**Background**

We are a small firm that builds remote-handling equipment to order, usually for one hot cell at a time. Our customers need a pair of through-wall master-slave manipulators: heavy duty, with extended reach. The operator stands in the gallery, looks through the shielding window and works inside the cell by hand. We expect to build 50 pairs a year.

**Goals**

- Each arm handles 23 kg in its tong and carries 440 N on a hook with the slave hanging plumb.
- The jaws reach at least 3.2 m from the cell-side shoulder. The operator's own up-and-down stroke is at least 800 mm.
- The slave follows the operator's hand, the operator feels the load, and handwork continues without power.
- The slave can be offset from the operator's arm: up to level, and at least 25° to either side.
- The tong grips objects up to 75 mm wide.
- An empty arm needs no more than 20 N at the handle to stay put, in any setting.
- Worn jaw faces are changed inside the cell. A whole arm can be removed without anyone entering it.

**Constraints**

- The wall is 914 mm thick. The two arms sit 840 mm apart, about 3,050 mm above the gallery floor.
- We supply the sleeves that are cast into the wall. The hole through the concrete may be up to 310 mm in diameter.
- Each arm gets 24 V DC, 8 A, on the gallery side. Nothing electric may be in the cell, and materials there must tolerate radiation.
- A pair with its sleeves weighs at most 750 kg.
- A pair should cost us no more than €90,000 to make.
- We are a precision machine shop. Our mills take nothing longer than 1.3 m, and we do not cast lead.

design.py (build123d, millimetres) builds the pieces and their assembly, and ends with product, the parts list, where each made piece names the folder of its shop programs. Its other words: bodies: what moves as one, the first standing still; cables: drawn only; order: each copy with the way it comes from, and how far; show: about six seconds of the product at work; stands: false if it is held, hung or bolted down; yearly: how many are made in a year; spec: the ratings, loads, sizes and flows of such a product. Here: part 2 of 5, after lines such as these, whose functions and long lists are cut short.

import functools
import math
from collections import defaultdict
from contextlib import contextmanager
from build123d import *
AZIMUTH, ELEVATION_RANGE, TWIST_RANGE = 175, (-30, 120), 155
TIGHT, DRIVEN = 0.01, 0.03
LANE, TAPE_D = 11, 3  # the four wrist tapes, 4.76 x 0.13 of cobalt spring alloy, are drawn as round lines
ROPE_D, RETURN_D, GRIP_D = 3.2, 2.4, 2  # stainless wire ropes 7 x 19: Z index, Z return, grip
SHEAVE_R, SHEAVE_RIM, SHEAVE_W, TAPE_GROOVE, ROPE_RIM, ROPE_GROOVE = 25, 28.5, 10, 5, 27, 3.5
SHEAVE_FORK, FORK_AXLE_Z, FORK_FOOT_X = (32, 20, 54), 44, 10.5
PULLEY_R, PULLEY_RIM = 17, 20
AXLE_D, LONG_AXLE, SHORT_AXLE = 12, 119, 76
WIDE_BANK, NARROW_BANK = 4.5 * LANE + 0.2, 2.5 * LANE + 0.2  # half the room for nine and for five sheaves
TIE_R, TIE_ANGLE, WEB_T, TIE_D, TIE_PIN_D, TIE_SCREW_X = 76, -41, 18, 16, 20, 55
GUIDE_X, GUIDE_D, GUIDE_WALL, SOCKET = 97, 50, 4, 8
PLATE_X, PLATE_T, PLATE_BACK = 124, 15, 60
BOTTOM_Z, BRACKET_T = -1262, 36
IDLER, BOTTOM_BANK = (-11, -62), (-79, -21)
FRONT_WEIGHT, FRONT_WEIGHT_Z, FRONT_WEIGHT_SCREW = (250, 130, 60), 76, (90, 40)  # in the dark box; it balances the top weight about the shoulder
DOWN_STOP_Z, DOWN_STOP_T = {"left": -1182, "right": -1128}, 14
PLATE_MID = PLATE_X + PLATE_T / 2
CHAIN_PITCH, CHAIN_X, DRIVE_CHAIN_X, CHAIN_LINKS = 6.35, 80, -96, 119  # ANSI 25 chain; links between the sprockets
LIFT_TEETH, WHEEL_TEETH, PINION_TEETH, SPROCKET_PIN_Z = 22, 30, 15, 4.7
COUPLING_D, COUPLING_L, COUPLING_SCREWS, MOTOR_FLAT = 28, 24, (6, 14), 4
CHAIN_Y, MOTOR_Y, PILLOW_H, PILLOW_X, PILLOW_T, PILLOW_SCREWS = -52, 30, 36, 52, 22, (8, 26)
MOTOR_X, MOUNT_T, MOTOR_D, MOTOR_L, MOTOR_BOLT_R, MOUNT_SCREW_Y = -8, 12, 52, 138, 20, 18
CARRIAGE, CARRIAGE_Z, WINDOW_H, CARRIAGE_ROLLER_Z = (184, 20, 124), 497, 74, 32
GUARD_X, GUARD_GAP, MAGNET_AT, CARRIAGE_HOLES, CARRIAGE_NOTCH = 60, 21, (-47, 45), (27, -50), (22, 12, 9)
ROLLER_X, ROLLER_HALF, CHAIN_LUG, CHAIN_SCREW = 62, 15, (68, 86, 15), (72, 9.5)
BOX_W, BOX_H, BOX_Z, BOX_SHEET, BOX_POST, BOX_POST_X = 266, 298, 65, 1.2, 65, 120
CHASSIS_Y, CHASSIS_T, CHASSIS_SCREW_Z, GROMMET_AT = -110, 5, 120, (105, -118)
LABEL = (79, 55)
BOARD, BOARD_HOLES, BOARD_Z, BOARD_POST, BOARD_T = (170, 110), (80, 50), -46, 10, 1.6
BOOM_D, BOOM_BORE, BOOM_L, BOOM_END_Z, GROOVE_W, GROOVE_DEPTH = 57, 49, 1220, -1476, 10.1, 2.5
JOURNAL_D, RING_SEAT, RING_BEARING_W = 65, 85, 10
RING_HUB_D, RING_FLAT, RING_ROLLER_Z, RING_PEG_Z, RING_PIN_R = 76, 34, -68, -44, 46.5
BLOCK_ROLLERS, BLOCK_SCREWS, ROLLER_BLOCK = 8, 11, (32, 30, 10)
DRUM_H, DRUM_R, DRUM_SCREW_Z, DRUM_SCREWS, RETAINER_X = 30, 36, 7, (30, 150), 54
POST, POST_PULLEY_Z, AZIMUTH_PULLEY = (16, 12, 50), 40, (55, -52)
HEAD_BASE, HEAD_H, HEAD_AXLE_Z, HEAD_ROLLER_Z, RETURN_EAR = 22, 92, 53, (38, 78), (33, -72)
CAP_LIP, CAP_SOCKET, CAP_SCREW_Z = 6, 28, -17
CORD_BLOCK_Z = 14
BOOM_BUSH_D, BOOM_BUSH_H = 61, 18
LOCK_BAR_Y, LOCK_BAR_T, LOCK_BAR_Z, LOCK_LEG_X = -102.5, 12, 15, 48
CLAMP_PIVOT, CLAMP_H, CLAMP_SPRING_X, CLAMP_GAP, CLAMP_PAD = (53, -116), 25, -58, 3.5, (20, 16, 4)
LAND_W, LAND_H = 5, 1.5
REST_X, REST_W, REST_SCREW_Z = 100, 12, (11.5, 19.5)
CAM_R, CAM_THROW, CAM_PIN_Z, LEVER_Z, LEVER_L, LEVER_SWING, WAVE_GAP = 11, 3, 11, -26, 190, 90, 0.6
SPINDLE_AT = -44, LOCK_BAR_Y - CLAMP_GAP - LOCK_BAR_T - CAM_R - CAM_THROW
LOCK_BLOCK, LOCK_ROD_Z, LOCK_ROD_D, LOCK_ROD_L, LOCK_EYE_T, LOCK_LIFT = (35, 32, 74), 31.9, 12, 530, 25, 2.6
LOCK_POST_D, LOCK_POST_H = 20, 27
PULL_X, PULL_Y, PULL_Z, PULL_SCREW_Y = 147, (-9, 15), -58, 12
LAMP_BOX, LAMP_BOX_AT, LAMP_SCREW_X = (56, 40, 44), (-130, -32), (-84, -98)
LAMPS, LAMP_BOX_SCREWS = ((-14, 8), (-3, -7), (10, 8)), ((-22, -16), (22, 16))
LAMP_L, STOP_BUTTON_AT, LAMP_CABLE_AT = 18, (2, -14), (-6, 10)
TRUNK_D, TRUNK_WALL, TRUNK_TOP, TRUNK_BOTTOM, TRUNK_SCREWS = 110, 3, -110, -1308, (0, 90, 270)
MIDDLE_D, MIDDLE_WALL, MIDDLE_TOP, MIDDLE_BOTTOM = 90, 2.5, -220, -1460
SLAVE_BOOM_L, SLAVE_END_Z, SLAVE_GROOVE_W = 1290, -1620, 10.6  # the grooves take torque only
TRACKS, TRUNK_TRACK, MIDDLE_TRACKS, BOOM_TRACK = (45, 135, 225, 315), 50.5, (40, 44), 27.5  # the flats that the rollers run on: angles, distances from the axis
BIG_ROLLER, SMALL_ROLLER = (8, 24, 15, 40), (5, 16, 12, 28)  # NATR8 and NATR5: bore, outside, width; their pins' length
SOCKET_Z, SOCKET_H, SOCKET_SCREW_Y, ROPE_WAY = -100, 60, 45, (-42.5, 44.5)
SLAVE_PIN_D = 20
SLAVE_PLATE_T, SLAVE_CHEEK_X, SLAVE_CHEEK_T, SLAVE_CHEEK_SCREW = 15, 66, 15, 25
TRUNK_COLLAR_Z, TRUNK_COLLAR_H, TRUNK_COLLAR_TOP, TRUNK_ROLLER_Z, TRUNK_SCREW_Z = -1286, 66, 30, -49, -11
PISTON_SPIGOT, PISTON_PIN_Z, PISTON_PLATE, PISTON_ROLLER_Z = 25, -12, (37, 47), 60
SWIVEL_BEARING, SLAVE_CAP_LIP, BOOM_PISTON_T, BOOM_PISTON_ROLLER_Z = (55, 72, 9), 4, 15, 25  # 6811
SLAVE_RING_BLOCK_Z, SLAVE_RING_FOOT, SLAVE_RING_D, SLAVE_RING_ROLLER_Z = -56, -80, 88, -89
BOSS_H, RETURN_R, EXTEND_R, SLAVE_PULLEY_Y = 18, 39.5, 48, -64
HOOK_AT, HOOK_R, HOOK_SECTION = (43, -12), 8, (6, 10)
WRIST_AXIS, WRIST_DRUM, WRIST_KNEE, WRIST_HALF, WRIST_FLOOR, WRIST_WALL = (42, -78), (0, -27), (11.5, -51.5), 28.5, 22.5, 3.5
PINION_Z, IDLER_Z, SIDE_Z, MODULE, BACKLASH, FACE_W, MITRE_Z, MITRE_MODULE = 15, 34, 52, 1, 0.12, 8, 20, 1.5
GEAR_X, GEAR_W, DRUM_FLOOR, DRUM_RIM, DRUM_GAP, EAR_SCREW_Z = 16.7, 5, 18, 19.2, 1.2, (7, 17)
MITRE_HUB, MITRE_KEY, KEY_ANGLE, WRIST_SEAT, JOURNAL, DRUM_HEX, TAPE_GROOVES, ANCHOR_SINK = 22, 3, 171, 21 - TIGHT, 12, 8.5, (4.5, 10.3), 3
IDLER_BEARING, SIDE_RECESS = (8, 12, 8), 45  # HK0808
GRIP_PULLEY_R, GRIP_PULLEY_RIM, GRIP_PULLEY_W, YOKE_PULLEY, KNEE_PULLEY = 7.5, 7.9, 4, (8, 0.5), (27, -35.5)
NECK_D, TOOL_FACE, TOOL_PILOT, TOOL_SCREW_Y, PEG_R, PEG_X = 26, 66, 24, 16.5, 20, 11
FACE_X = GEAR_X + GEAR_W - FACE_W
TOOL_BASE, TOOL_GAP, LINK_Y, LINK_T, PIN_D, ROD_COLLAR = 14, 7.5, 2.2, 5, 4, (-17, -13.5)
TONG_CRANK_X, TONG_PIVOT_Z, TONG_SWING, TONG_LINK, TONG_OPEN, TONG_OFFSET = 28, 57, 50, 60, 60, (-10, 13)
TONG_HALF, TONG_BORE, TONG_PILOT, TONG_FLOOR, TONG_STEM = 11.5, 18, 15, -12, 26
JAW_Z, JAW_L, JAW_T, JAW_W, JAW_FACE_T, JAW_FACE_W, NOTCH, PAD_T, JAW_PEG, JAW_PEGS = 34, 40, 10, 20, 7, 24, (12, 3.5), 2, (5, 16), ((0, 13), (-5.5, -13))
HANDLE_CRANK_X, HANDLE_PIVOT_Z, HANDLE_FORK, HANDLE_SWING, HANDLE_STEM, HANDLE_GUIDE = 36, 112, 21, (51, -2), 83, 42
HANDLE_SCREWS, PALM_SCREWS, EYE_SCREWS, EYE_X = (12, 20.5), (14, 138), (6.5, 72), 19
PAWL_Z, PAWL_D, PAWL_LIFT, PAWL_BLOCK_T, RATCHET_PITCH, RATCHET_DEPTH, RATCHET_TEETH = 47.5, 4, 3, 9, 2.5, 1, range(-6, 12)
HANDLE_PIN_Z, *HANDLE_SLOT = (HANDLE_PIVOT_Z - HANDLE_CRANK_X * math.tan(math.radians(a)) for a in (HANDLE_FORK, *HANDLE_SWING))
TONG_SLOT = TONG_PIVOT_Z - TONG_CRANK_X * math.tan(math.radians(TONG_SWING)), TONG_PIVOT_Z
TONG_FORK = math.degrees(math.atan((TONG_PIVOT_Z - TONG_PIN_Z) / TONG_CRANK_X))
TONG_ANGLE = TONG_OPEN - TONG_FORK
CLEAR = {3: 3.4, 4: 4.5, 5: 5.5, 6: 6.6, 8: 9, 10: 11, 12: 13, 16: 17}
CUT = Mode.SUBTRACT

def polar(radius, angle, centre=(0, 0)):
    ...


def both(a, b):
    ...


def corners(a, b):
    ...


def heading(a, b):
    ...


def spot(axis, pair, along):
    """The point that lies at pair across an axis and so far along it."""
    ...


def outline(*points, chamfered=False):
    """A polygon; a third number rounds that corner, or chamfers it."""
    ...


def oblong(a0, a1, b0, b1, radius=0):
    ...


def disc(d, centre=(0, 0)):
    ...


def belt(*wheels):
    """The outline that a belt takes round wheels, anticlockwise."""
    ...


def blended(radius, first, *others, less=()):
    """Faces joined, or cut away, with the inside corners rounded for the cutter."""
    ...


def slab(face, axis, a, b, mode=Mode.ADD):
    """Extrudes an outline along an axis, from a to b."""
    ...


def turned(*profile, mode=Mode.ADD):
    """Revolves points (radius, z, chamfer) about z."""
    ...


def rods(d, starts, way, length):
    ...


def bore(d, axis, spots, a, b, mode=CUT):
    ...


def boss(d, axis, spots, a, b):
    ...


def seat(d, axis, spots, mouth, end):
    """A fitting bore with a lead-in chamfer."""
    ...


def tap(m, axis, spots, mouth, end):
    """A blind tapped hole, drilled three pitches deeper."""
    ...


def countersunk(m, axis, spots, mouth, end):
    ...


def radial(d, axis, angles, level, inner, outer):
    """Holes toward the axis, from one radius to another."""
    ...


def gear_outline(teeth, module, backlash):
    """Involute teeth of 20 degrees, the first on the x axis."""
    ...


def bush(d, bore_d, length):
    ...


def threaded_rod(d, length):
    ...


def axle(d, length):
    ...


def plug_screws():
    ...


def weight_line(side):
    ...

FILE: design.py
def make_down_stop():
    r = GUIDE_D / 2
    with BuildPart() as part:
        slab(blended(3.5, disc(GUIDE_D + 8), oblong(r - 4, r + 24, -11, 11, 2), oblong(-r - 9, 4 - r, -8, 8, 2)), "z", -DOWN_STOP_T, 0)
        bore(GUIDE_D, "z", [(0, 0)], -DOWN_STOP_T, 0)
        slab(oblong(r - 4, r + 30, -3, 3), "z", -DOWN_STOP_T, 0, CUT)
        bore(CLEAR[5], "y", [(r + 15, -DOWN_STOP_T / 2)], -11, -3)
        bore(5, "y", [(r + 15, -DOWN_STOP_T / 2)], 3, 11)
    return part.part


# ---------------------------------------------------------------- Z index
def make_pillow_block():
    half = PILLOW_T / 2
    with BuildPart() as part:
        slab(belt((0, PILLOW_H, 19), (-4, 0, 0), (34, 0, 0), (28, 24, 6)), "x", -half, half)
        seat(28 - TIGHT, "x", [(0, PILLOW_H)], half, -half)
        tap(6, "z", [(0, y) for y in PILLOW_SCREWS], 0, 13)
    return part.part


def make_motor_mount():
    with BuildPart() as part:
        slab(belt((0, PILLOW_H, 27), (-27, 0, 0), (27, 0, 0)), "x", -MOUNT_T, 0)
        seat(26.1, "x", [(0, PILLOW_H)], 0, -MOUNT_T)
        countersunk(4, "x", both(MOTOR_BOLT_R, PILLOW_H), -MOUNT_T, 0)
        tap(5, "z", [(-MOUNT_T / 2, s * MOUNT_SCREW_Y) for s in (-1, 1)], 0, 12)
    return part.part


def pitch_radius(teeth):
    return CHAIN_PITCH / 2 / math.sin(math.pi / teeth)


def make_top_shaft():
    with BuildPart() as part:
        axle(AXLE_D, 204)
        bore(4, "x", [(0, s * (CHAIN_X + SPROCKET_PIN_Z)) for s in (-1, 1)], -AXLE_D, AXLE_D)
        bore(4, "y", [(0, DRIVE_CHAIN_X + SPROCKET_PIN_Z)], -AXLE_D, AXLE_D)
    return part.part


COUPLING_X = MOTOR_X - MOUNT_T - 1


def make_coupling_shaft():
    """Couples the motor to its sprocket."""
    hub, r = COUPLING_D / 2, AXLE_D / 2
    with BuildPart() as part:
        turned((5.01, 0, 0.5), (hub, 0, 0.4), (hub, COUPLING_L, 0.4), (8, COUPLING_L), (8, 30), (r, 30), (r, 87, 0.6), (0, 87), (0, 20), (5.01, 20))
        for level in COUPLING_SCREWS:
            radial(6, "z", [90], level, 0, hub)
        bore(4, "x", [(0, COUPLING_X - DRIVE_CHAIN_X - SPROCKET_PIN_Z)], -AXLE_D, AXLE_D)
    return part.part


LUG_Y = pitch_radius(LIFT_TEETH) - 3
CHAIN_PINS = [p for k in (-1, 0, 1) for p in both(CHAIN_X, k * CHAIN_PITCH)]


def make_carriage():
    """Carries the upper sheave bank; three pins in each of its lugs stand between the rollers of a chain's rear run."""
    wide, deep, high = (v / 2 for v in CARRIAGE)
    rear = -ROLLER_HALF - CHAIN_Y
    with BuildPart() as part:
        mouth, floor, rise = CARRIAGE_NOTCH
        slab(outline((-wide, -high, 3), (-mouth, -high, 5), (-floor, rise - high, 11), (floor, rise - high, 11), (mouth, -high, 5), (wide, -high, 3), (wide, high, 3), (-wide, high, 3)), "y", -deep, deep)
        bore(8, "y", both(*CARRIAGE_HOLES), -deep, deep)
        for s in (-1, 1):
            block = oblong(*sorted((s * WIDE_BANK, s * CHAIN_LUG[0])), -40, 40, 3)
            slab(block, "y", deep, rear)
            slab(blended(4.5, block, oblong(*sorted((s * ROLLER_X, s * CHAIN_LUG[1])), -CHAIN_LUG[2], CHAIN_LUG[2])), "y", deep, LUG_Y)
        slab(oblong(-WIDE_BANK, WIDE_BANK, -WINDOW_H / 2, WINDOW_H / 2, 5.5), "y", -deep, deep, CUT)
        bore(AXLE_D + 0.02, "x", [(0, 0)], -wide, wide)
        bore(5, "y", [(54, 0)], -deep, 0)
        bore(6, "y", corners(ROLLER_X, CARRIAGE_ROLLER_Z), rear, rear - 14)
        bore(CLEAR[6], "y", corners(ROLLER_X, CARRIAGE_ROLLER_Z), rear - 14, -deep)
        tap(4, "y", both(GUARD_X, 13), -deep, 10 - deep)
        bore(CLEAR[4], "y", corners(*CHAIN_SCREW), -deep, LUG_Y)
        bore(3, "y", CHAIN_PINS, LUG_Y, LUG_Y - 9)
        bore(6.1, "x", [(MAGNET_AT[0] - CHAIN_Y, MAGNET_AT[1])], wide, wide - 3)
    return part.part


def make_chain_clamp():
    inner, outer, half = CHAIN_LUG
    with BuildPart() as part:
        slab(outline((inner + 0.2, 0), (CHAIN_X - 4, 0), (CHAIN_X - 4, 6), (outer - 1, 6), (outer - 1, 9.5), (inner + 0.2, 9.5)), "z", -half, half)
        bore(4, "y", [(CHAIN_SCREW[0], s * CHAIN_SCREW[1]) for s in (-1, 1)], 0, 9.5)
    return part.part


def make_tape_guard():
    with BuildPart() as part:
        slab(oblong(-GUARD_X - 6, GUARD_X + 6, -6, 6, 2), "z", 0, 3)
        bore(CLEAR[4], "z", both(GUARD_X, 0), 0, 3)
    return part.part


def make_guard_spacer():
    with BuildPart() as part:
        bush(8, CLEAR[4], GUARD_GAP - 3)
    return part.part


# ---------------------------------------------------------------- relay box
def make_chassis():
    with BuildPart() as part:
        slab(oblong(-PLATE_X - PLATE_T, PLATE_X + PLATE_T, -BOX_H / 2, BOX_H / 2, 3), "z", 0, CHASSIS_T)
        countersunk(5, "z", corners(PLATE_MID, CHASSIS_SCREW_Z), CHASSIS_T, 0)
        bore(5, "z", both(BOX_POST_X, 0), 0, CHASSIS_T)
        bore(3, "z", [(x, BOARD_Z + y) for x, y in corners(*BOARD_HOLES)], 0, CHASSIS_T)
        countersunk(6, "z", [(x, FRONT_WEIGHT_Z + y) for x, y in corners(*FRONT_WEIGHT_SCREW)], 0, CHASSIS_T)
        bore(22, "z", both(*GROMMET_AT), 0, CHASSIS_T)
    return part.part


def channel(half, depth, t):
    """The section of a sheet that is bent down on both sides, with an inside radius of one thickness."""
    return outline((-half, -depth), (t - half, -depth), (t - half, 0, t), (half - t, 0, t), (half - t, -depth), (half, -depth), (half, t, 2 * t), (-half, t, 2 * t))


def make_box_cover():
    t, wide, high = BOX_SHEET, BOX_W / 2, BOX_H / 2
    with BuildPart() as part:
        slab(channel(wide, BOX_POST - 0.3, t), "y", 2 * t - high + 0.3, high - 2 * t - 0.3)
        slab(channel(high, BOX_POST - 0.3, t), "x", 2 * t - wide + 0.3, wide - 2 * t - 0.3)
        bore(CLEAR[5], "z", both(BOX_POST_X, 0), 0, t)
    return part.part


def make_label_plate():
    with BuildPart() as part:
        slab(oblong(-LABEL[0] / 2, LABEL[0] / 2, -LABEL[1] / 2, LABEL[1] / 2, 1.5), "z", 0, 1)
    return part.part


def make_relay_board():
    with BuildPart() as part:
        slab(oblong(-BOARD[0] / 2, BOARD[0] / 2, -BOARD[1] / 2, BOARD[1] / 2), "z", 0, BOARD_T)
        bore(3.2, "z", corners(*BOARD_HOLES), 0, BOARD_T)
    return part.part


# ---------------------------------------------------------------- booms and azimuth
def flatted(d, track):
    """A circle with four flats for rollers."""
    return disc(d) & oblong(-track, track, -track, track).rotate(Axis.Z, TRACKS[0])


def grooves(d, width):
    """Two tracks for the small rollers that carry the azimuth torque."""
    return [oblong(*sorted((s * (d / 2 - GROOVE_DEPTH), s * d)), -width / 2, width / 2) for s in (-1, 1)]


def boom_section():
    """The booms and the slave's tubes are extruded, then drawn to within 0.05 of their size."""
    return disc(BOOM_D).cut(disc(BOOM_BORE), *grooves(BOOM_D, GROOVE_W)).faces()[0]


def make_boom():
    with BuildPart() as part:
        slab(boom_section(), "z", 0, BOOM_L)
        bore(CLEAR[4], "x", [(0, z) for z in EAR_SCREW_Z], -BOOM_D, BOOM_D)
        bore(5.1, "y", [(0, BOOM_L + CAP_SCREW_Z)], -BOOM_D, BOOM_D)
        bore(4, "y", [(0, CORD_BLOCK_Z + 5)], -BOOM_D, 0)
        bore(6, "y", [(0, CORD_BLOCK_Z - 5)], -BOOM_D, 0)
    return part.part


def make_boom_cap():
    r, inner = JOURNAL_D / 2, BOOM_BORE / 2
    groove = RING_BEARING_W - CAP_LIP
    with BuildPart() as part:
        turned((BOOM_D / 2 + 0.1, -CAP_SOCKET, 0.6), (36, -CAP_SOCKET, 0.5), (36, -CAP_LIP - 3), (35, -CAP_LIP - 3), (35, -CAP_LIP), (r, -CAP_LIP), (r, groove), (31, groove), (31, groove + 2.65), (r, groove + 2.65),
               (r, groove + 7.5, 0.5), (inner, groove + 7.5, 1), (inner, 0), (BOOM_D / 2 + 0.1, 0))
        radial(5, "z", (90, 270), CAP_SCREW_Z, 20, 37)
    return part.part


def make_boom_head():
    """Runs between the guide tubes; the boom turns in it, and the wrist tapes and the grip rope turn over its bank."""
    ear = RETURN_EAR[0]
    base = outline((-76, -26, 3), (-52, -26, 12), (-28, -47, 20), (ear - 8, -47, 6.5), (ear - 8, -79, 6), (ear + 8, -79, 6), (ear + 8, -38, 10), (54, -26, 12), (76, -26, 3), (76, 35, 3), (45, 35, 12), (25, 47, 20), (-25, 47, 20), (-45, 35, 12), (-76, 35, 3))
    with BuildPart() as part:
        slab(base, "z", 0, HEAD_BASE)
        bore(GUIDE_D + 4, "z", both(GUIDE_X, 0), 0, HEAD_BASE)
        for s in (-1, 1):
            slab(outline((s * NARROW_BANK, -37, 1), (s * 38, -37, 1), (s * 38, ROLLER_HALF, 10), (s * 70, ROLLER_HALF, 1), (s * 70, 35, 1), (s * NARROW_BANK, 35, 1)), "z", HEAD_BASE, HEAD_H)
        seat(RING_SEAT - TIGHT, "z", [(0, 0)], 0, RING_BEARING_W)
        bore(79, "z", [(0, 0)], RING_BEARING_W, 18)
        bore(BOOM_BORE + 3, "z", [(0, 0)], 18, HEAD_BASE)
        bore(3.4, "z", [weight_line(-1), weight_line(1)], 0, HEAD_BASE)
        bore(CLEAR[6], "z", [RETURN_EAR], 0, HEAD_BASE)
        tap(4, "z", both(RETAINER_X, 0), 0, 10)
        bore(AXLE_D + 0.02, "x", [(-SHEAVE_R, HEAD_AXLE_Z)], -40, 40)
        bore(5, "y", [(33, HEAD_AXLE_Z)], -37, -SHEAVE_R)
        bore(6, "y", [p for z in HEAD_ROLLER_Z for p in both(ROLLER_X, z)], ROLLER_HALF, 35)
    return part.part


def make_bearing_retainer():
    with BuildPart() as part:
        slab(belt((-RETAINER_X, 0, 6), (0, 0, 45), (RETAINER_X, 0, 6), (0, 0, 45)), "z", 0, 2)
        bore(RING_SEAT - 5, "z", [(0, 0)], 0, 2)
        bore(CLEAR[4], "z", both(RETAINER_X, 0), 0, 2)
    return part.part


def roller_holes(flat, z):
    """On each side, holes for two rollers and for the screws of their block."""
    for s in (-1, 1):
        bore(10.5, "x", [(0, z - BLOCK_ROLLERS), (0, z + BLOCK_ROLLERS)], s * flat, s * 10)
        bore(4, "x", both(BLOCK_SCREWS, z), s * flat, s * 10)


def roller_windows(flat, z):
    for s in (-1, 1):
        slab(oblong(*sorted((s * flat, s * 80)), -40, 40), "z", z - 19, z + 17, CUT)
    roller_holes(flat, z)


def make_azimuth_ring():
    inner, r, hub, foot = BOOM_D / 2 + 0.75, JOURNAL_D / 2, RING_HUB_D / 2, RING_ROLLER_Z - 19
    with BuildPart() as part:
        turned((inner, foot, 1), (hub, foot, 1), (hub, -BRACKET_T - 1), (35, -BRACKET_T - 1), (35, -2 * RING_BEARING_W), (r, -2 * RING_BEARING_W), (r, DRUM_H, 0.5),
               (BOOM_BUSH_D / 2, DRUM_H, 0.5), (BOOM_BUSH_D / 2, DRUM_H - BOOM_BUSH_H), (inner, DRUM_H - BOOM_BUSH_H))
        roller_windows(RING_FLAT, RING_ROLLER_Z)
        radial(4, "z", [270], RING_PEG_Z, 20, hub)
    return part.part


def make_boom_bush():
    with BuildPart() as part:
        bush(BOOM_BUSH_D + 0.09, BOOM_D + 0.5, BOOM_BUSH_H)
    return part.part


def make_azimuth_drum():
    r, floor = JOURNAL_D / 2 + 0.02, DRUM_R - TAPE_D / 2
    with BuildPart() as part:
        turned((r, 0, 0.5), (35, 0), (35, 3), (39, 3), (39, 18), (floor, 18), (floor, 28), (39, 28), (39, DRUM_H, 0.4), (r, DRUM_H, 0.5))
        radial(5, "z", DRUM_SCREWS, DRUM_SCREW_Z, 20, 40)
        bore(2.2, "z", [polar(DRUM_R, a) for a in (70, 110)], 28, DRUM_H)  # for the cables' swaged ends
    return part.part


def make_roller_block():
    high, wide, thick = ROLLER_BLOCK
    with BuildPart() as part:
        slab(oblong(-high / 2, high / 2, -wide / 2, wide / 2, 3), "z", 0, thick)
        bore(3, "z", both(BLOCK_ROLLERS, 0), 0, thick)
        bore(CLEAR[4], "z", [(0, -BLOCK_SCREWS), (0, BLOCK_SCREWS)], 0, thick)
    return part.part


POST_OFFSET = (LANE + POST[1]) / 2
AZIMUTH_POSTS = both(AZIMUTH_PULLEY[0], AZIMUTH_PULLEY[1] + POST_OFFSET)


def make_pulley_post():
    with BuildPart() as part:
        Box(*POST, align=(Align.CENTER, Align.CENTER, Align.MIN))
        tap(6, "z", [(0, 0)], 0, 17)
        bore(6, "y", [(0, POST_PULLEY_Z)], -POST[1] / 2, POST[1] / 2)
    return part.part


def ring_seat(posts):
    seat(RING_SEAT - TIGHT, "z", [(0, 0)], 0, -2 * RING_BEARING_W)
    bore(RING_SEAT - 6, "z", [(0, 0)], -2 * RING_BEARING_W, -BRACKET_T)
    bore(CLEAR[6], "z", posts, 0, -BRACKET_T)


LOCK_LEGS = both(LOCK_LEG_X, LOCK_BAR_Y + LOCK_BAR_T / 2)
LEG_PINS = both(LOCK_LEG_X, LOCK_BAR_Y + LOCK_BAR_T + 3)
LEVER_STOP = SPINDLE_AT[0] - 8, SPINDLE_AT[1] - 20
BRACKET_END, LUG_T = GUIDE_X + 32, 16


def make_bottom_bracket():
    end, bank = BRACKET_END, NARROW_BANK
    with BuildPart() as part:
        slab(outline((end, -32, 10), (end, 32, 10), (62, 32, 14), (36, 54, 25), (-36, 54, 25), (-62, 32, 14), (-end, 32, 28), (-end, -32, 28), (-66, -32, 8), (-66, -162, 10), (-22, -162, 10), (-22, -116, 4), (-bank, -110, 6),
                     (-bank, -46, 5.5), (bank, -46, 5.5), (bank, -133, 3), (66, -133, 8), (66, -32, 8)), "z", -BRACKET_T, 0)
        slab(oblong(-80, 80, -170, -106), "z", -BRACKET_T, -LUG_T, CUT)
        ring_seat(AZIMUTH_POSTS)
        seat(GUIDE_D + 0.1, "z", both(GUIDE_X, 0), 0, -SOCKET)
        bore(CLEAR[6], "z", plug_screws() + LOCK_LEGS, 0, -BRACKET_T)
        tap(4, "z", both(RETAINER_X, 0), 0, -10)
        seat(10.03, "z", [SPINDLE_AT], 0, -LUG_T)
        seat(8, "z", [LEVER_STOP], 0, -LUG_T)
        bore(10, "z", [CLAMP_PIVOT], 0, -LUG_T)
        bore(6, "z", LEG_PINS, 0, -12)
        bore(4, "z", [(0, RING_PIN_R)], -BRACKET_T, -BRACKET_T + 12)
        bore(AXLE_D + 0.02, "x", [BOTTOM_BANK], -70, 70)
        bore(5, "z", [(33, BOTTOM_BANK[0])], 0, BOTTOM_BANK[1])
        tap(5, "x", both(PULL_SCREW_Y, -20), end, end - 11)
    return part.part


def make_cord_block():
    """Turns the handle's cord into the boom."""
    with BuildPart() as part:
        slab(oblong(-12, 12, -BOOM_D / 2 - 12, -BOOM_D / 2 + 6, 2).cut(disc(BOOM_D)), "z", -11, 11)
        bore(CLEAR[4], "y", [(0, 5)], -50, 0)
        bore(6, "y", [(0, -5)], -50, 0)
    return part.part


# ---------------------------------------------------------------- locks
def make_fixed_bar():
    """Four lands put the pads' whole force on the wrist tapes; the grip line passes free in the middle."""
    reliefs = [oblong(a * LANE + LAND_W / 2, b * LANE - LAND_W / 2, 0, 2 * LOCK_BAR_Z) for a, b in ((-3, -2), (-2, -1), (-1, 1), (1, 2), (2, 3))]
    low, high = LOCK_BAR_Z - 8, LOCK_BAR_Z + 9
    legs = [oblong(s * LOCK_LEG_X - 11, s * LOCK_LEG_X + 11, 0, LOCK_BAR_Z) for s in (-1, 1)]
    with BuildPart() as part:
        slab(blended(3.5, oblong(-107, 107, low, high, 2), *legs), "y", 0, LOCK_BAR_T)
        slab(Sketch(reliefs), "y", 0, LAND_H, CUT)
        bore(12, "y", [(CLAMP_SPRING_X, LOCK_BAR_Z)], 0, 2)
        bore(4, "y", [(x, LOCK_BAR_Z) for x in LAMP_SCREW_X] + [(REST_X, z) for z in REST_SCREW_Z], 0, LOCK_BAR_T)
        tap(6, "z", both(LOCK_LEG_X, LOCK_BAR_T / 2), 0, 12)
    return part.part


def make_clamp_bar():
    """Swings on a screw at its right end; its two pads press the wrist tapes on the fixed bar."""
    face = LOCK_BAR_Y - CLAMP_GAP
    with BuildPart() as part:
        slab(blended(5, oblong(CLAMP_SPRING_X - 9, CLAMP_PIVOT[0], face - LOCK_BAR_T, face, 2), disc(24, CLAMP_PIVOT)), "z", 0.2, CLAMP_H - 0.2)
        seat(12.03, "z", [CLAMP_PIVOT], CLAMP_H - 0.2, 0)
        bore(12, "y", [(CLAMP_SPRING_X, LOCK_BAR_Z)], face, face - 7)
    return part.part


def make_clamp_pad():
    long, high, thick = CLAMP_PAD
    with BuildPart() as part:
        slab(oblong(-long / 2, long / 2, -high / 2, high / 2, 2), "z", 0, thick)
    return part.part


def make_lock_spindle():
    with BuildPart() as part:
        turned((0, -BRACKET_T), (10, -BRACKET_T, 1), (10, -LUG_T - WAVE_GAP, 0.3), (5, -LUG_T - WAVE_GAP), (5, 22, 0.5), (0, 22))
        bore(8, "x", [(0, LEVER_Z)], -10, 10)
        bore(4, "x", [(0, CAM_PIN_Z)], -10, 10)
    return part.part


def make_lock_cam():
    with BuildPart() as part:
        boss(2 * CAM_R, "z", [(0, CAM_THROW)], 0, 22)
        seat(10.02, "z", [(0, 0)], 22, 0)
        bore(4, "x", [(0, CAM_PIN_Z)], -CAM_R, CAM_R)
    return part.part


def make_lock_lever():
    with BuildPart() as part:
        threaded_rod(8, LEVER_L)
    return part.part


def make_lever_rest():
    """Hangs from the fixed bar's right end; the shut lever lies against it."""
    nose, foot = SPINDLE_AT[1] + 4 - LOCK_BAR_Y, LEVER_Z - 12
    with BuildPart() as part:
        slab(outline((0, 24), (-6, 24, 1), (-6, 0, 9), (nose, LEVER_Z + 8, 3), (nose, foot, 2), (nose + 7, foot, 2), (0, -10, 9)), "x", -REST_W / 2, REST_W / 2)
        bore(CLEAR[4], "y", [(0, z) for z in REST_SCREW_Z], 0, -6)
    return part.part


def make_rod_eye():
    with BuildPart() as part:
        slab(belt((0, 0, 16), (46, -10, 0), (46, 10, 0)), "z", LOCK_LIFT, LOCK_EYE_T - LOCK_LIFT)
        seat(LOCK_POST_D + 0.03, "z", [(0, 0)], LOCK_EYE_T - LOCK_LIFT, 0)
        tap(LOCK_ROD_D, "x", [(0, LOCK_EYE_T / 2)], 46, 22)
    return part.part


def make_lock_post():
    """The pivot of a rod lock, or of its rod's eye; a screw from behind draws its flange on the plate."""
    r, flange, clip = LOCK_POST_D / 2, LOCK_LIFT - 0.1, LOCK_EYE_T - LOCK_LIFT + 0.1
    with BuildPart() as part:
        turned((6, 0), (18, 0, 0.4), (18, flange, 0.4), (r, flange), (r, clip), (r - 0.5, clip), (r - 0.5, clip + 1.3), (r, clip + 1.3), (r, LOCK_POST_H, 0.6), (6, LOCK_POST_H))
    return part.part


def make_pull_bracket():
    with BuildPart() as part:
        slab(outline((0, -6), (0, PULL_Z, 4), (33, PULL_Z), (33, PULL_Z + 2), (2, PULL_Z + 2, 2), (2, -6)), "y", -21, 27)
        bore(CLEAR[5], "x", both(PULL_SCREW_Y, -20), 0, 2)
        bore(10.2, "z", [(PULL_X - BRACKET_END + 2, y) for y in PULL_Y], PULL_Z, PULL_Z + 2)
    return part.part


def make_lamp_box():
    wide, deep, high = LAMP_BOX[0] / 2, LAMP_BOX[1], LAMP_BOX[2] / 2
    with BuildPart() as part:
        slab(oblong(-wide, wide, -high, high, 4), "y", -deep, 0)
        slab(outline((-25, -10, 4.5), (-16, -10, 4), (-16, -19, 4.5), (25, -19, 4.5), (25, 10, 4.5), (16, 10, 4), (16, 19, 4.5), (-25, 19, 4.5)), "y", 0, 4 - deep, CUT)
        bore(8, "y", LAMPS, -deep, 4 - deep)
        tap(4, "y", LAMP_BOX_SCREWS, 0, -10)
        bore(12, "z", [STOP_BUTTON_AT], -high, 3 - high)
    return part.part


def make_lamp_box_lid():
    x, z = LAMP_BOX_AT
    wide, high = LAMP_BOX[0] / 2, LAMP_BOX[2] / 2
    with BuildPart() as part:
        slab(outline((x - wide, z - high, 4), (x + wide, z - high, 4), (x + wide, z + high, 3), (-76, 4, 3), (-76, 24, 3), (-107, 24, 3), (x, z + high, 3), (x - wide, z + high, 4)), "z", 0, 2)
        bore(CLEAR[4], "z", [(x + a, z + b) for a, b in LAMP_BOX_SCREWS] + [(a, LOCK_BAR_Z) for a in LAMP_SCREW_X], 0, 2)
        bore(8, "z", [(x + LAMP_CABLE_AT[0], z + LAMP_CABLE_AT[1])], 0, 2)
    return part.part

# ---------------------------------------------------------------- slave
TIE_PINS = [polar(s * TIE_R, 90 + TIE_ANGLE) for s in (1, -1)]
SLAVE_PLATE_MID = WIDE_BANK + SLAVE_PLATE_T / 2


def make_slave_plate():
    half = SLAVE_PLATE_T / 2
    with BuildPart() as part:
        slab(belt((*TIE_PINS[0], 20), (0, 0, 28), (*TIE_PINS[1], 20), (SHEAVE_R - 62, SOCKET_Z, 0), (SHEAVE_R + 62, SOCKET_Z, 0)), "x", -half, half)
        seat(SLAVE_PIN_D + 0.02, "x", [(0, 0)], half, -half)
        seat(TIE_PIN_D + 0.02, "x", TIE_PINS, half, -half)
        radial(5, "x", [90 + TIE_ANGLE], 0, TIE_R, TIE_R + 21)
        bore(5, "y", [(0, TIE_PINS[1][1])], TIE_PINS[1][0], TIE_PINS[1][0] - 21)
        bore(5, "y", [(0, 0)], 0, -40)
        tap(8, "z", [(0, SHEAVE_R + s * SOCKET_SCREW_Y) for s in (-1, 1)], SOCKET_Z, SOCKET_Z + 22)
    return part.part


def make_slave_pin():
    with BuildPart() as part:
        axle(SLAVE_PIN_D, 2 * (SLAVE_CHEEK_X + SLAVE_CHEEK_T))
    return part.part


def make_trunk_socket():
    half = WIDE_BANK + SLAVE_PLATE_T
    with BuildPart() as part:
        slab(oblong(-half, half, -half, half, 6), "z", -SOCKET_H, 0)
        seat(TRUNK_D + 0.2, "z", [(0, 0)], -SOCKET_H, TRUNK_TOP - SOCKET_Z)
        bore(MIDDLE_D, "z", [(0, 0)], 0, -SOCKET_H)
        bore(8, "z", [ROPE_WAY], 0, -SOCKET_H)
        bore(CLEAR[8], "z", corners(SLAVE_PLATE_MID, SOCKET_SCREW_Y), 0, -SOCKET_H)
        radial(8, "z", TRUNK_SCREWS, -SOCKET_H / 2, 40, 70)
    return part.part


PISTON_ROLLERS = BIG_ROLLER, TRUNK_TRACK - BIG_ROLLER[1] / 2, PISTON_ROLLER_Z
COLLAR_ROLLERS = BIG_ROLLER, MIDDLE_TRACKS[1] + BIG_ROLLER[1] / 2, TRUNK_ROLLER_Z
BOOM_ROLLERS = SMALL_ROLLER, MIDDLE_TRACKS[0] - SMALL_ROLLER[1] / 2, BOOM_PISTON_ROLLER_Z
RING_ROLLERS = SMALL_ROLLER, BOOM_TRACK + SMALL_ROLLER[1] / 2, SLAVE_RING_ROLLER_Z


def roller_arms(roller, reach):
    """A cross whose arms are as wide as the rollers' pins are long."""
    half = roller[3] / 2
    return [oblong(-reach, reach, -half, half, 2).rotate(Axis.Z, angle) for angle in TRACKS[:2]]


def roller_slots(roller, radius, level, a, b):
    pin, d, width, length = roller
    for angle in TRACKS:
        way = Vector(polar(1, angle + 90))
        slab(oblong(0, radius + d, -width / 2 - 0.1, width / 2 + 0.1).rotate(Axis.Z, angle), "z", a, b, CUT)
        add(rods(pin, [spot("z", polar(radius, angle), level) - way * (length / 2 + 2)], way, length + 4), mode=CUT)


def sheave_slot(level):
    return belt((0, level - 18, 6), (0, level + 18, 6))


def trunk_section():
    return disc(TRUNK_D).cut(flatted(TRUNK_D - 2 * TRUNK_WALL, TRUNK_TRACK)).faces()[0]


TRUNK_SLOT_Z = TRUNK_COLLAR_Z + FORK_AXLE_Z - TRUNK_BOTTOM


def make_trunk():
    """Its slot lets in the sheave of the rope that draws out the middle tube."""
    with BuildPart() as part:
        slab(trunk_section(), "z", 0, TRUNK_TOP - TRUNK_BOTTOM)
        slab(sheave_slot(TRUNK_SLOT_Z), "x", 0, -TRUNK_D, CUT)
        radial(8.1, "z", TRUNK_SCREWS, SOCKET_Z - SOCKET_H / 2 - TRUNK_BOTTOM, 40, 60)
        radial(6.1, "z", TRUNK_SCREWS, TRUNK_COLLAR_Z + TRUNK_SCREW_Z - TRUNK_BOTTOM, 40, 60)
    return part.part


EXTEND_FORK, RETURN_FORK = (-EXTEND_R - SHEAVE_R, 0), (0, -RETURN_R - SHEAVE_R)
TRUNK_FLAT = RING_FLAT + (MIDDLE_D - BOOM_D) / 2


def make_trunk_collar():
    lug = oblong(EXTEND_FORK[0] - SHEAVE_FORK[1] / 2, 0, -SHEAVE_FORK[0] / 2 - 2, SHEAVE_FORK[0] / 2 + 2, 2)
    with BuildPart() as part:
        slab(blended(7, disc(TRUNK_D + 16), lug), "z", -TRUNK_COLLAR_TOP, 0)
        slab(blended(8.5, oblong(-TRUNK_FLAT, TRUNK_FLAT, -TRUNK_FLAT, TRUNK_FLAT, 25), *roller_arms(BIG_ROLLER, 66)), "z", -TRUNK_COLLAR_H, -TRUNK_COLLAR_TOP)
        seat(TRUNK_D + 0.2, "z", [(0, 0)], 0, TRUNK_BOTTOM - TRUNK_COLLAR_Z)
        bore(MIDDLE_D + 1.5, "z", [(0, 0)], 0, -TRUNK_COLLAR_H)
        roller_slots(*COLLAR_ROLLERS, -TRUNK_COLLAR_H, TRUNK_ROLLER_Z + BIG_ROLLER[1] / 2 + 1)
        roller_holes(TRUNK_FLAT, TRUNK_ROLLER_Z)
        radial(6, "z", TRUNK_SCREWS, TRUNK_SCREW_Z, 50, 64)
        bore(CLEAR[6], "z", [(EXTEND_FORK[0], s * FORK_FOOT_X) for s in (-1, 1)], -TRUNK_COLLAR_TOP, 0)
    return part.part


def middle_section():
    bore_d = MIDDLE_D - 2 * MIDDLE_WALL
    hollow = flatted(bore_d, MIDDLE_TRACKS[0]).cut(*grooves(bore_d, 16))
    return flatted(MIDDLE_D, MIDDLE_TRACKS[1]).cut(hollow, *grooves(MIDDLE_D, SLAVE_GROOVE_W)).faces()[0]


def make_middle_tube():
    """Two windows let out the azimuth cables, and a slot lets in the sheave of the Z return rope."""
    length, level = MIDDLE_TOP - MIDDLE_BOTTOM, POST_PULLEY_Z - PULLEY_R
    windows = [belt((s * DRUM_R, level - 1, 4.5), (s * DRUM_R, level + 1, 4.5)) for s in (-1, 1)]
    with BuildPart() as part:
        slab(middle_section(), "z", 0, length)
        slab(Sketch([sheave_slot(FORK_AXLE_Z), *windows]), "y", -10, -MIDDLE_D, CUT)
        radial(5.1, "z", TRACKS, BOSS_H / 2, 30, 50)
        radial(6.1, "z", TRACKS, length + PISTON_PIN_Z, 30, 50)
    return part.part


def make_middle_piston():
    """Plugs the middle tube's top and rolls in the trunk; the Z index rope ends in its plate."""
    (low, high), top, neck = PISTON_PLATE, PISTON_ROLLER_Z + BIG_ROLLER[1] / 2, 2 * MIDDLE_TRACKS[1]
    arms = roller_arms(BIG_ROLLER, 46)
    with BuildPart() as part:
        boss(2 * MIDDLE_TRACKS[0] - 0.2, "z", [(0, 0)], -PISTON_SPIGOT, 0)
        boss(neck, "z", [(0, 0)], 0, low)
        slab(flatted(TRUNK_D - 2 * TRUNK_WALL - 1.2, TRUNK_TRACK - 2), "z", low, high)
        slab(blended(8.5, *arms), "z", high, top)
        bore(66, "z", [(0, 0)], -PISTON_SPIGOT, low)
        bore(52, "z", [(0, 0)], low, top)
        roller_slots(*PISTON_ROLLERS, high, top)
        radial(6, "z", TRACKS, PISTON_PIN_Z, 30, 50)
        bore(ROPE_D + 0.2, "z", [(-EXTEND_R, 0)], low, high)
    return part.part


def slave_boom_section():
    return flatted(BOOM_D, BOOM_TRACK).cut(disc(BOOM_BORE), *grooves(BOOM_D, SLAVE_GROOVE_W)).faces()[0]


def make_slave_boom():
    with BuildPart() as part:
        slab(slave_boom_section(), "z", 0, SLAVE_BOOM_L)
        bore(CLEAR[4], "x", [(0, z) for z in EAR_SCREW_Z], -BOOM_D, BOOM_D)
        bore(5.1, "y", [(0, SLAVE_BOOM_L + CAP_SCREW_Z)], -BOOM_D, BOOM_D)
    return part.part


def make_slave_cap():
    socket, inner, r, top = BOOM_D / 2 + 0.1, BOOM_BORE / 2, SWIVEL_BEARING[0] / 2, SLAVE_CAP_LIP + SWIVEL_BEARING[2]
    with BuildPart() as part:
        turned((socket, -CAP_SOCKET, 0.6), (34.5, -CAP_SOCKET, 0.5), (34.5, SLAVE_CAP_LIP - 1), (r + 2, SLAVE_CAP_LIP - 1), (r + 2, SLAVE_CAP_LIP), (r, SLAVE_CAP_LIP), (r, top, 0.5), (inner, top, 1), (inner, 0), (socket, 0))
        radial(5, "z", (90, 270), CAP_SCREW_Z, 20, 37)
    return part.part


def make_boom_piston():
    """Rolls in the middle tube. The Z return rope ends in its lug and holds it down on the bearing in which the slave boom turns."""
    (_, d, width), top, body = SWIVEL_BEARING, BOOM_PISTON_ROLLER_Z + SMALL_ROLLER[1] / 2, disc(2 * MIDDLE_TRACKS[0] - 1.2)
    with BuildPart() as part:
        slab(belt((0, 0, MIDDLE_TRACKS[0] - 0.6), (0, -RETURN_R, 2.5)), "z", 0, BOOM_PISTON_T)
        for arm in roller_arms(SMALL_ROLLER, MIDDLE_D):
            slab(arm & body, "z", BOOM_PISTON_T, top)
        seat(d - TIGHT, "z", [(0, 0)], 0, width)
        bore(d - 5, "z", [(0, 0)], width, width + 2)
        bore(BOOM_BORE, "z", [(0, 0)], width + 2, top)
        for way in (oblong(-MIDDLE_D, MIDDLE_D, -6, 6), oblong(-6, 6, -MIDDLE_D, MIDDLE_D)):
            slab(way, "z", BOOM_PISTON_T, top, CUT)
        roller_slots(*BOOM_ROLLERS, BOOM_PISTON_T, top)
        bore(RETURN_D + 0.2, "z", [(0, -RETURN_R)], 0, BOOM_PISTON_T)
    return part.part


def make_slave_ring():
    """The slave's azimuth ring: its small rollers turn the boom, and the four at its foot carry it."""
    inner, r, hub, foot, end = BOOM_D / 2 + 0.75, JOURNAL_D / 2, RING_HUB_D / 2, SLAVE_RING_FOOT, SLAVE_RING_ROLLER_Z - SMALL_ROLLER[1] / 2
    with BuildPart() as part:
        turned((inner, foot), (SLAVE_RING_D / 2, foot), (SLAVE_RING_D / 2, foot + 4), (hub, foot + 4), (hub, -BRACKET_T - 1), (35, -BRACKET_T - 1), (35, -2 * RING_BEARING_W), (r, -2 * RING_BEARING_W), (r, DRUM_H, 0.5), (inner, DRUM_H, 0.5))
        for arm in roller_arms(SMALL_ROLLER, SLAVE_RING_D):
            slab(arm & disc(SLAVE_RING_D), "z", end, foot)
        bore(2 * inner, "z", [(0, 0)], end, foot)
        roller_slots(*RING_ROLLERS, end, foot)
        roller_windows(RING_FLAT, SLAVE_RING_BLOCK_Z)
    return part.part


SLAVE_POSTS = both(DRUM_R - POST_OFFSET, SLAVE_PULLEY_Y)


def make_slave_bracket():
    hub = MIDDLE_D / 2 + 7
    with BuildPart() as part:
        slab(belt((0, 0, hub + 1), *[(*post, 12) for post in SLAVE_POSTS]), "z", -BRACKET_T, 0)
        boss(2 * hub, "z", [(0, 0)], 0, BOSS_H)
        seat(MIDDLE_D + 0.2, "z", [(0, 0)], BOSS_H, 0)
        ring_seat(SLAVE_POSTS + both(FORK_FOOT_X, RETURN_FORK[1]))
        radial(5, "z", TRACKS, BOSS_H / 2, 40, 53)
    return part.part


def make_load_hook():
    """Lies in the slave boom's groove under the wrist's two screws, so that its load passes by the wrist's gears and the grip."""
    (x, z), (deep, wide), floor = HOOK_AT, HOOK_SECTION, BOOM_D / 2 - GROOVE_DEPTH
    back, tip, top = x - HOOK_R - deep, x + HOOK_R + deep, EAR_SCREW_Z[1] + 6
    with BuildPart() as part:
        slab(outline((floor, top), (floor, 3), (back, 0, 4.5), (back, z - HOOK_R - deep, HOOK_R + deep), (tip, z - HOOK_R - deep, HOOK_R + deep), (tip, 0, 2.5), (x + HOOK_R, 0, 2.5),
                     (x + HOOK_R, z - HOOK_R, HOOK_R), (x - HOOK_R, z - HOOK_R, HOOK_R), (x - HOOK_R, top, 1.5)), "y", -wide / 2, wide / 2)
        bore(CLEAR[4], "x", [(0, level) for level in EAR_SCREW_Z], floor, x)
    return part.part


# ---------------------------------------------------------------- wrist, the same on master and slave
def wrist_idler():
    """Where the idler meshes with both pinion and side gear."""
    near, far, span = (PINION_Z + IDLER_Z) * MODULE / 2, (IDLER_Z + SIDE_Z) * MODULE / 2, math.dist(WRIST_DRUM, WRIST_AXIS)
    return polar(near, heading(WRIST_DRUM, WRIST_AXIS) - math.degrees(math.acos((near ** 2 + span ** 2 - far ** 2) / (2 * near * span))), WRIST_DRUM)


def wrist_form(wall, half, edge):
    """The wrist's body, or with a wall its room: a knee that grows out of the boom's circle."""
    r = BOOM_D / 2
    knee = belt((12 - r, 30, 12 - wall), (26 - r, WRIST_DRUM[1], 26 - wall), (*WRIST_KNEE, 26 - wall), (*WRIST_AXIS, 32 - wall), (r + 30, -6, -30 - wall), (r - 12, 30, 12 - wall))
    with BuildPart() as form:
        slab(knee, "x", -half, half)
        fillet([e for e in form.edges() if abs(abs(e.center().X) - half) < 0.01], edge)
        top = 1 if wall else 0
        turned((0, top), (r - wall - 0.1, top), (r - wall - 0.1, -3), (110, -95), (110, -130), (0, -130), mode=Mode.INTERSECT)
    return form.part


@functools.cache
def wrist_skin():
    return wrist_form(0, WRIST_HALF, 11)


@functools.cache
def wrist_room():
    return wrist_form(WRIST_WALL, WRIST_FLOOR, 3)


def shank_slot():
    """The shank's way through the shells; its ends stop the elevation."""
    low, high = (a - 90 for a in ELEVATION_RANGE)
    apex = polar(-NECK_D / 2 / math.sin(math.radians(high - low) / 2), (low + high) / 2, WRIST_AXIS)
    return outline(apex, polar(50, low, apex), polar(75, (low + high) / 2, apex), polar(50, high, apex))


EAR_X, EAR_W, EAR_H = 19.5, 11, 23


def wrist_casting(side):
    with BuildPart() as casting:
        add(wrist_skin())
        add(wrist_room(), mode=CUT)
        slab(shank_slot(), "x", -NECK_D / 2 - 0.6, NECK_D / 2 + 0.6, CUT)
        slab(oblong(*sorted((0, -side * 40)), -60, 100), "z", -130, 10, CUT)
        ear = oblong(*sorted((side * EAR_X, side * 40)), -EAR_W, EAR_W)
        slab(ear & disc(BOOM_BORE - 0.3), "z", 0, EAR_H)
        slab(ear & disc(BOOM_D - 2), "z", -10, 0)
    return casting.part


def wrist_shell(side):
    add(wrist_casting(side))
    floor, axles = side * WRIST_FLOOR, [WRIST_DRUM, wrist_idler()]
    bore(WRIST_SEAT, "x", [WRIST_AXIS], floor, floor + side * 5.2)
    bore(17, "x", [WRIST_AXIS], floor, side * WRIST_HALF)
    bore(6, "x", axles, floor, floor + side * 3)
    bore(PIN_D + 0.03, "x", [KNEE_PULLEY], floor, floor + side * 3)
    countersunk(3, "x", axles, side * WRIST_HALF, floor)
    bore(4, "x", [(0, z) for z in EAR_SCREW_Z], 0, side * WRIST_HALF)


def make_left_shell():
    with BuildPart() as part:
        wrist_shell(-1)
    return part.part


def make_right_shell():
    with BuildPart() as part:
        wrist_shell(1)
    return part.part


def wrist_axle(*steps):
    """Steps are diameter and half length, from the ends toward the middle."""
    end, r = WRIST_FLOOR + 3, 2.995
    half = [(0, end), (r, end, 0.3)]
    for d, z in steps:
        half, r = half + [(r, z), (d / 2, z, 0.3)], d / 2
    turned(*half, *[(a, -z, *more) for a, z, *more in half[::-1]])
    tap(3, "z", [(0, 0)], end, end - 9)
    tap(3, "z", [(0, 0)], -end, 9 - end)


def make_drum_axle():
    with BuildPart() as part:
        wrist_axle()
    return part.part


def make_idler_axle():
    with BuildPart() as part:
        wrist_axle((IDLER_BEARING[0], WRIST_FLOOR))
    return part.part


def make_wrist_drum():
    """Takes two tapes that are wound in opposite ways, each from a sunk screw with two dead turns; it runs on its own bronze bore. The rated load puts 390 N in a tape."""
    hole, half, face = 3.015, TAPE_GROOVE / 2, FACE_X - 0.25
    lanes = [point for z in TAPE_GROOVES for point in ((DRUM_RIM, z - half), (DRUM_FLOOR, z - half), (DRUM_FLOOR, z + half), (DRUM_RIM, z + half))]
    with BuildPart() as part:
        turned((hole, DRUM_GAP), (DRUM_RIM, DRUM_GAP), *lanes, (DRUM_RIM, face), (6, face), (6, FACE_X), (hole, FACE_X))
        slab(hexagon(DRUM_HEX - 0.04).cut(disc(2 * hole)), "z", FACE_X, WRIST_FLOOR - 0.1)
        bore(4.8, "y", [(0, z) for z in TAPE_GROOVES], DRUM_FLOOR, DRUM_FLOOR - ANCHOR_SINK)
        tap(2.5, "y", [(0, z) for z in TAPE_GROOVES], DRUM_FLOOR - ANCHOR_SINK, DRUM_FLOOR - ANCHOR_SINK - 6.5)
    return part.part


def spur_gear(teeth):
    slab(gear_outline(teeth, MODULE, BACKLASH), "z", 0, FACE_W)


def make_drum_pinion():
    with BuildPart() as part:
        slab(gear_outline(PINION_Z, MODULE, BACKLASH).cut(hexagon(DRUM_HEX)), "z", 0, FACE_W)
    return part.part


def make_idler_gear():
    with BuildPart() as part:
        spur_gear(IDLER_Z)
        seat(IDLER_BEARING[1] - 2 * TIGHT, "z", [(0, 0)], FACE_W, 0)
    return part.part


KEYWAY = MITRE_KEY + 0.03, (MITRE_HUB + MITRE_KEY) / 2 + 0.1  # width, and reach from the axis


def make_side_gear():
    """Its rim overhangs the mitre gears."""
    with BuildPart() as part:
        spur_gear(SIDE_Z)
        bore(SIDE_RECESS, "z", [(0, 0)], 0, FACE_W - GEAR_W)
        seat(MITRE_HUB - 2 * TIGHT, "z", [(0, 0)], FACE_W, 0)
        slab(oblong(0, KEYWAY[1], -KEYWAY[0] / 2, KEYWAY[0] / 2), "z", 0, FACE_W, CUT)
        bore(3, "z", [(PEG_R, 0)], 0, FACE_W)
    return part.part


NEEDLE_Z, SHANK_BEARING_Z, CROWN_SCREW_Z = GEAR_X + GEAR_W - 10, 40, 20
YOKE_R, YOKE_FLAT, YOKE_HEAD, YOKE_SLOT = 14, 8.8, (-7, 11.4), (GRIP_PULLEY_W / 2 + 0.1, YOKE_PULLEY[1] + GRIP_PULLEY_RIM + 0.3)


def make_wrist_yoke():
    """A hollow spindle for the shank; the grip line comes in between two pulleys in the slot of its head."""
    clip, (back, top), (gap, floor) = SHANK_BEARING_Z + 6, YOKE_HEAD, YOKE_SLOT
    with BuildPart() as part:
        turned((2.1, back), (YOKE_R, back, 1), (YOKE_R, top, 4.6), (6, top), (6, clip), (5.75, clip), (5.75, clip + 1.3), (6, clip + 1.3), (6, clip + 3, 0.4), (2.1, clip + 3))
        for s in (-1, 1):
            slab(oblong(*sorted((s * YOKE_FLAT, s * 20)), -20, 20), "z", back, top, CUT)
        slab(oblong(-gap, gap, -20, 20), "z", back, floor, CUT)
        bore(8, "x", [(0, 0)], -YOKE_R, YOKE_R)
        bore(PIN_D, "x", both(*YOKE_PULLEY), -YOKE_R, YOKE_R)
    return part.part


def make_grip_pulley():
    hole, half, floor, gap = PIN_D / 2 + 0.015, GRIP_PULLEY_W / 2, GRIP_PULLEY_R - GRIP_D / 2, GRIP_D / 2 + 0.2
    with BuildPart() as part:
        turned((hole, -half), (GRIP_PULLEY_RIM, -half), (GRIP_PULLEY_RIM, -gap), (floor, -gap), (floor, gap), (GRIP_PULLEY_RIM, gap), (GRIP_PULLEY_RIM, half), (hole, half))
    return part.part


def make_trunnion():
    with BuildPart() as part:
        turned((0, 2.2), (3.985, 2.2, 0.4), (3.985, YOKE_FLAT), (JOURNAL / 2, YOKE_FLAT, 0.3), (JOURNAL / 2, WRIST_HALF, 0.4), (0, WRIST_HALF))
    return part.part


def make_wrist_shank():
    neck, hub, race = NECK_D / 2, MITRE_HUB / 2 - 0.02, (TOOL_PILOT - TIGHT) / 2
    with BuildPart() as part:
        turned((hub, 17.4, 0.4), (neck, 17.4, 0.4), (neck, 38), (16, 41), (16, 52), (22, 54), (22, TOOL_FACE, 0.8), (race, TOOL_FACE, 0.5),
               (race, SHANK_BEARING_Z), (10, SHANK_BEARING_Z), (10, GEAR_X + GEAR_W), (hub, GEAR_X + GEAR_W))
        radial(3, "z", [KEY_ANGLE], CROWN_SCREW_Z, 9.5, 14)
        bore(5, "z", [(0, -TOOL_SCREW_Y), (0, TOOL_SCREW_Y)], TOOL_FACE, TOOL_FACE - 9)
        bore(4.2, "z", [(0, -TOOL_SCREW_Y), (0, TOOL_SCREW_Y)], TOOL_FACE, TOOL_FACE - 10.5)
    return part.part


# ---------------------------------------------------------------- tong and handle
def tool_base(shape, pilot=3):
    slab(shape, "z", 0, TOOL_BASE)
    boss(TOOL_PILOT - 0.05, "z", [(0, 0)], -pilot, 0)
    bore(CLEAR[5], "z", [(0, -TOOL_SCREW_Y), (0, TOOL_SCREW_Y)], 0, TOOL_BASE)


def pin_slot(ends, play):
    """Keeps a pull rod from turning, and stops its cross pin at both ends."""
    return belt((0, ends[0] + play, PIN_D / 2 + play), (0, ends[1] - play, PIN_D / 2 + play))


TONG_PIVOTS = [(TONG_CRANK_X, TONG_PIVOT_Z), (TONG_CRANK_X + TONG_OFFSET[0], TONG_PIVOT_Z + TONG_OFFSET[1])]
JAW_PIN = polar(TONG_LINK, 90 - TONG_ANGLE)
JAW_X = PAD_T + JAW_FACE_T - TONG_CRANK_X - polar(TONG_LINK, 90 - TONG_OPEN + TONG_SWING)[0]
PAD_L, PEG_GROOVE = (JAW_L - NOTCH[0]) / 2, JAW_FACE_T + JAW_T / 2


def make_tong_body():
    """Its bore, which runs on between the cheeks, guides the spring and the rod's collar."""
    wide, top = TONG_CRANK_X + 7, TONG_PIVOTS[1][1] + 5
    with BuildPart() as part:
        tool_base(belt((wide, -TONG_HALF, 0), (wide, TONG_HALF, 0), (0, 0, 22), (-wide, TONG_HALF, 0), (-wide, -TONG_HALF, 0), (0, 0, 22)), TONG_PILOT)
        slab(oblong(-wide, wide, -TONG_HALF, TONG_HALF), "z", TOOL_BASE, top)
        slab(belt((0, TOOL_BASE + TOOL_GAP + 0.1, TOOL_GAP), (0, top, TOOL_GAP)), "x", -wide, wide, CUT)
        seat(TONG_BORE, "z", [(0, 0)], -TONG_PILOT, top)
        slab(pin_slot(TONG_SLOT, 0.05), "y", -TONG_HALF, TONG_HALF, CUT)
        bore(PIN_D, "y", [p for pivot in TONG_PIVOTS for p in both(*pivot)], -TONG_HALF, TONG_HALF)
    return part.part


def make_spring_seat():
    with BuildPart() as part:
        bush(TONG_BORE + 0.05, 6, TONG_PILOT + TONG_FLOOR)
    return part.part


def pull_rod(stem, collar, teeth=()):
    """z = 0 at its cross pin."""
    low, high = ROD_COLLAR
    turned((0, -stem), (4, -stem, 0.5), *teeth, (4, low), (collar / 2, low, 0.4), (collar / 2, high, 0.4), (5, high), (5, 5, 0.5), (0, 5))
    for s in (-1, 1):
        slab(oblong(-8, 8, *sorted((s * 2, s * 8))), "z", high, 5, CUT)
    bore(PIN_D, "y", [(0, 0)], -3, 3)
    tap(3, "z", [(0, 0)], -stem, 8 - stem)


def make_tong_rod():
    with BuildPart() as part:
        pull_rod(TONG_STEM, TONG_BORE - 0.1)
    return part.part


PAWL_FACE = 1  # from the pawl's axis


def make_handle_rod():
    """The pawl drops behind its saw teeth and keeps the grip shut."""
    root = 4 - RATCHET_DEPTH
    faces = [round(PAWL_Z + PAWL_FACE - HANDLE_PIN_Z + 0.05, 2) + k * RATCHET_PITCH for k in RATCHET_TEETH]
    with BuildPart() as part:
        pull_rod(HANDLE_STEM, 13, [point for z in faces for point in ((4, z - 2.1), (root, z - 0.7), (root, z), (4, z))])
    return part.part


def grip_link(shape, crank=0, slope=0, steepest=0):
    """A link beside the middle plane, with a hub as wide as the body's gap; a bell crank has a slotted arm for the pull rod's pin."""
    ends = [polar(reach, 180 + slope) for reach in (crank - 0.5, crank / math.cos(math.radians(steepest)) + 0.5)]
    slab(blended(3.5, shape, belt((0, 0, 5.5), (*ends[1], 6.5))) if crank else shape, "y", LINK_Y, LINK_Y + LINK_T)
    boss(11, "y", [(0, 0)], -LINK_Y - LINK_T, LINK_Y)
    if crank:
        slab(belt(*[(*end, PIN_D / 2 + 0.03) for end in ends]), "y", LINK_Y, LINK_Y + LINK_T, CUT)
    bore(PIN_D + 0.03, "y", [(0, 0)], -8, 8)


def make_tong_crank():
    with BuildPart() as part:
        grip_link(belt((0, 0, 5.5), (*JAW_PIN, 5)), TONG_CRANK_X, TONG_FORK, TONG_SWING)
        bore(PIN_D + 0.03, "y", [JAW_PIN], 0, 8)
    return part.part


def make_tong_link():
    with BuildPart() as part:
        grip_link(belt((0, 0, 5.5), (0, TONG_LINK, 5)))
        bore(PIN_D + 0.03, "y", [(0, TONG_LINK)], 0, 8)
    return part.part


def make_jaw():
    low, high, back = JAW_Z - JAW_L / 2, JAW_Z + JAW_L / 2, JAW_X + JAW_T
    with BuildPart() as part:
        slab(outline((JAW_X, low, 1), (back, low, 1), (back, high, 3), (JAW_X, high, 1)), "y", -JAW_W / 2, JAW_W / 2)
        slab(belt((0, 0, 5.5), (back, JAW_Z + 8, 0), (JAW_X + 1, low + 1, 1)), "y", -2, 2)
        bore(PIN_D, "y", [(0, 0), TONG_OFFSET], -2, 2)
        seat(JAW_PEG[0] + 0.1, "x", [(y, JAW_Z + z) for y, z in JAW_PEGS], JAW_X, back)
        bore(3, "y", [(JAW_X + JAW_T / 2, JAW_Z + JAW_PEGS[0][1])], 0, JAW_W / 2)
    return part.part


def make_jaw_face():
    """Clips on a jaw by two pegs, and overhangs it: opening the tong in a forked fixture strips it off, in the cell. Its notch holds round work."""
    half, (wide, deep) = JAW_L / 2, NOTCH
    with BuildPart() as part:
        slab(outline((0, -half), (JAW_FACE_T, -half), (JAW_FACE_T, half), (0, half), (0, wide / 2), (deep, 0, 4.5), (0, -wide / 2)), "y", -JAW_FACE_W / 2, JAW_FACE_W / 2)
        bore(JAW_PEG[0], "x", JAW_PEGS, 0, JAW_FACE_T)
    return part.part


def make_jaw_peg():
    r, length = JAW_PEG[0] / 2 + 0.015, JAW_PEG[1]
    with BuildPart() as part:
        turned((0, 0), (r, 0, 0.3), (r, PEG_GROOVE - 1), (2, PEG_GROOVE - 1), (2, PEG_GROOVE + 1), (r, PEG_GROOVE + 1), (r, length, 0.8), (0, length))
    return part.part


def make_jaw_pad():
    with BuildPart() as part:
        slab(oblong(-PAD_L / 2, PAD_L / 2, -JAW_FACE_W / 2, JAW_FACE_W / 2, 2), "z", 0, PAD_T)
    return part.part


def make_handle_base():
    with BuildPart() as part:
        tool_base(disc(44))
        slab(oblong(-18, 18, -TOOL_GAP, TOOL_GAP, 2), "z", TOOL_BASE, 27)
        slab(oblong(-8, 8, -TOOL_GAP, TOOL_GAP, 2), "z", 27, HANDLE_GUIDE)
        seat(8.03, "z", [(0, 0)], HANDLE_GUIDE, -3)
        bore(4, "y", both(*HANDLE_SCREWS), -TOOL_GAP, TOOL_GAP)
    return part.part
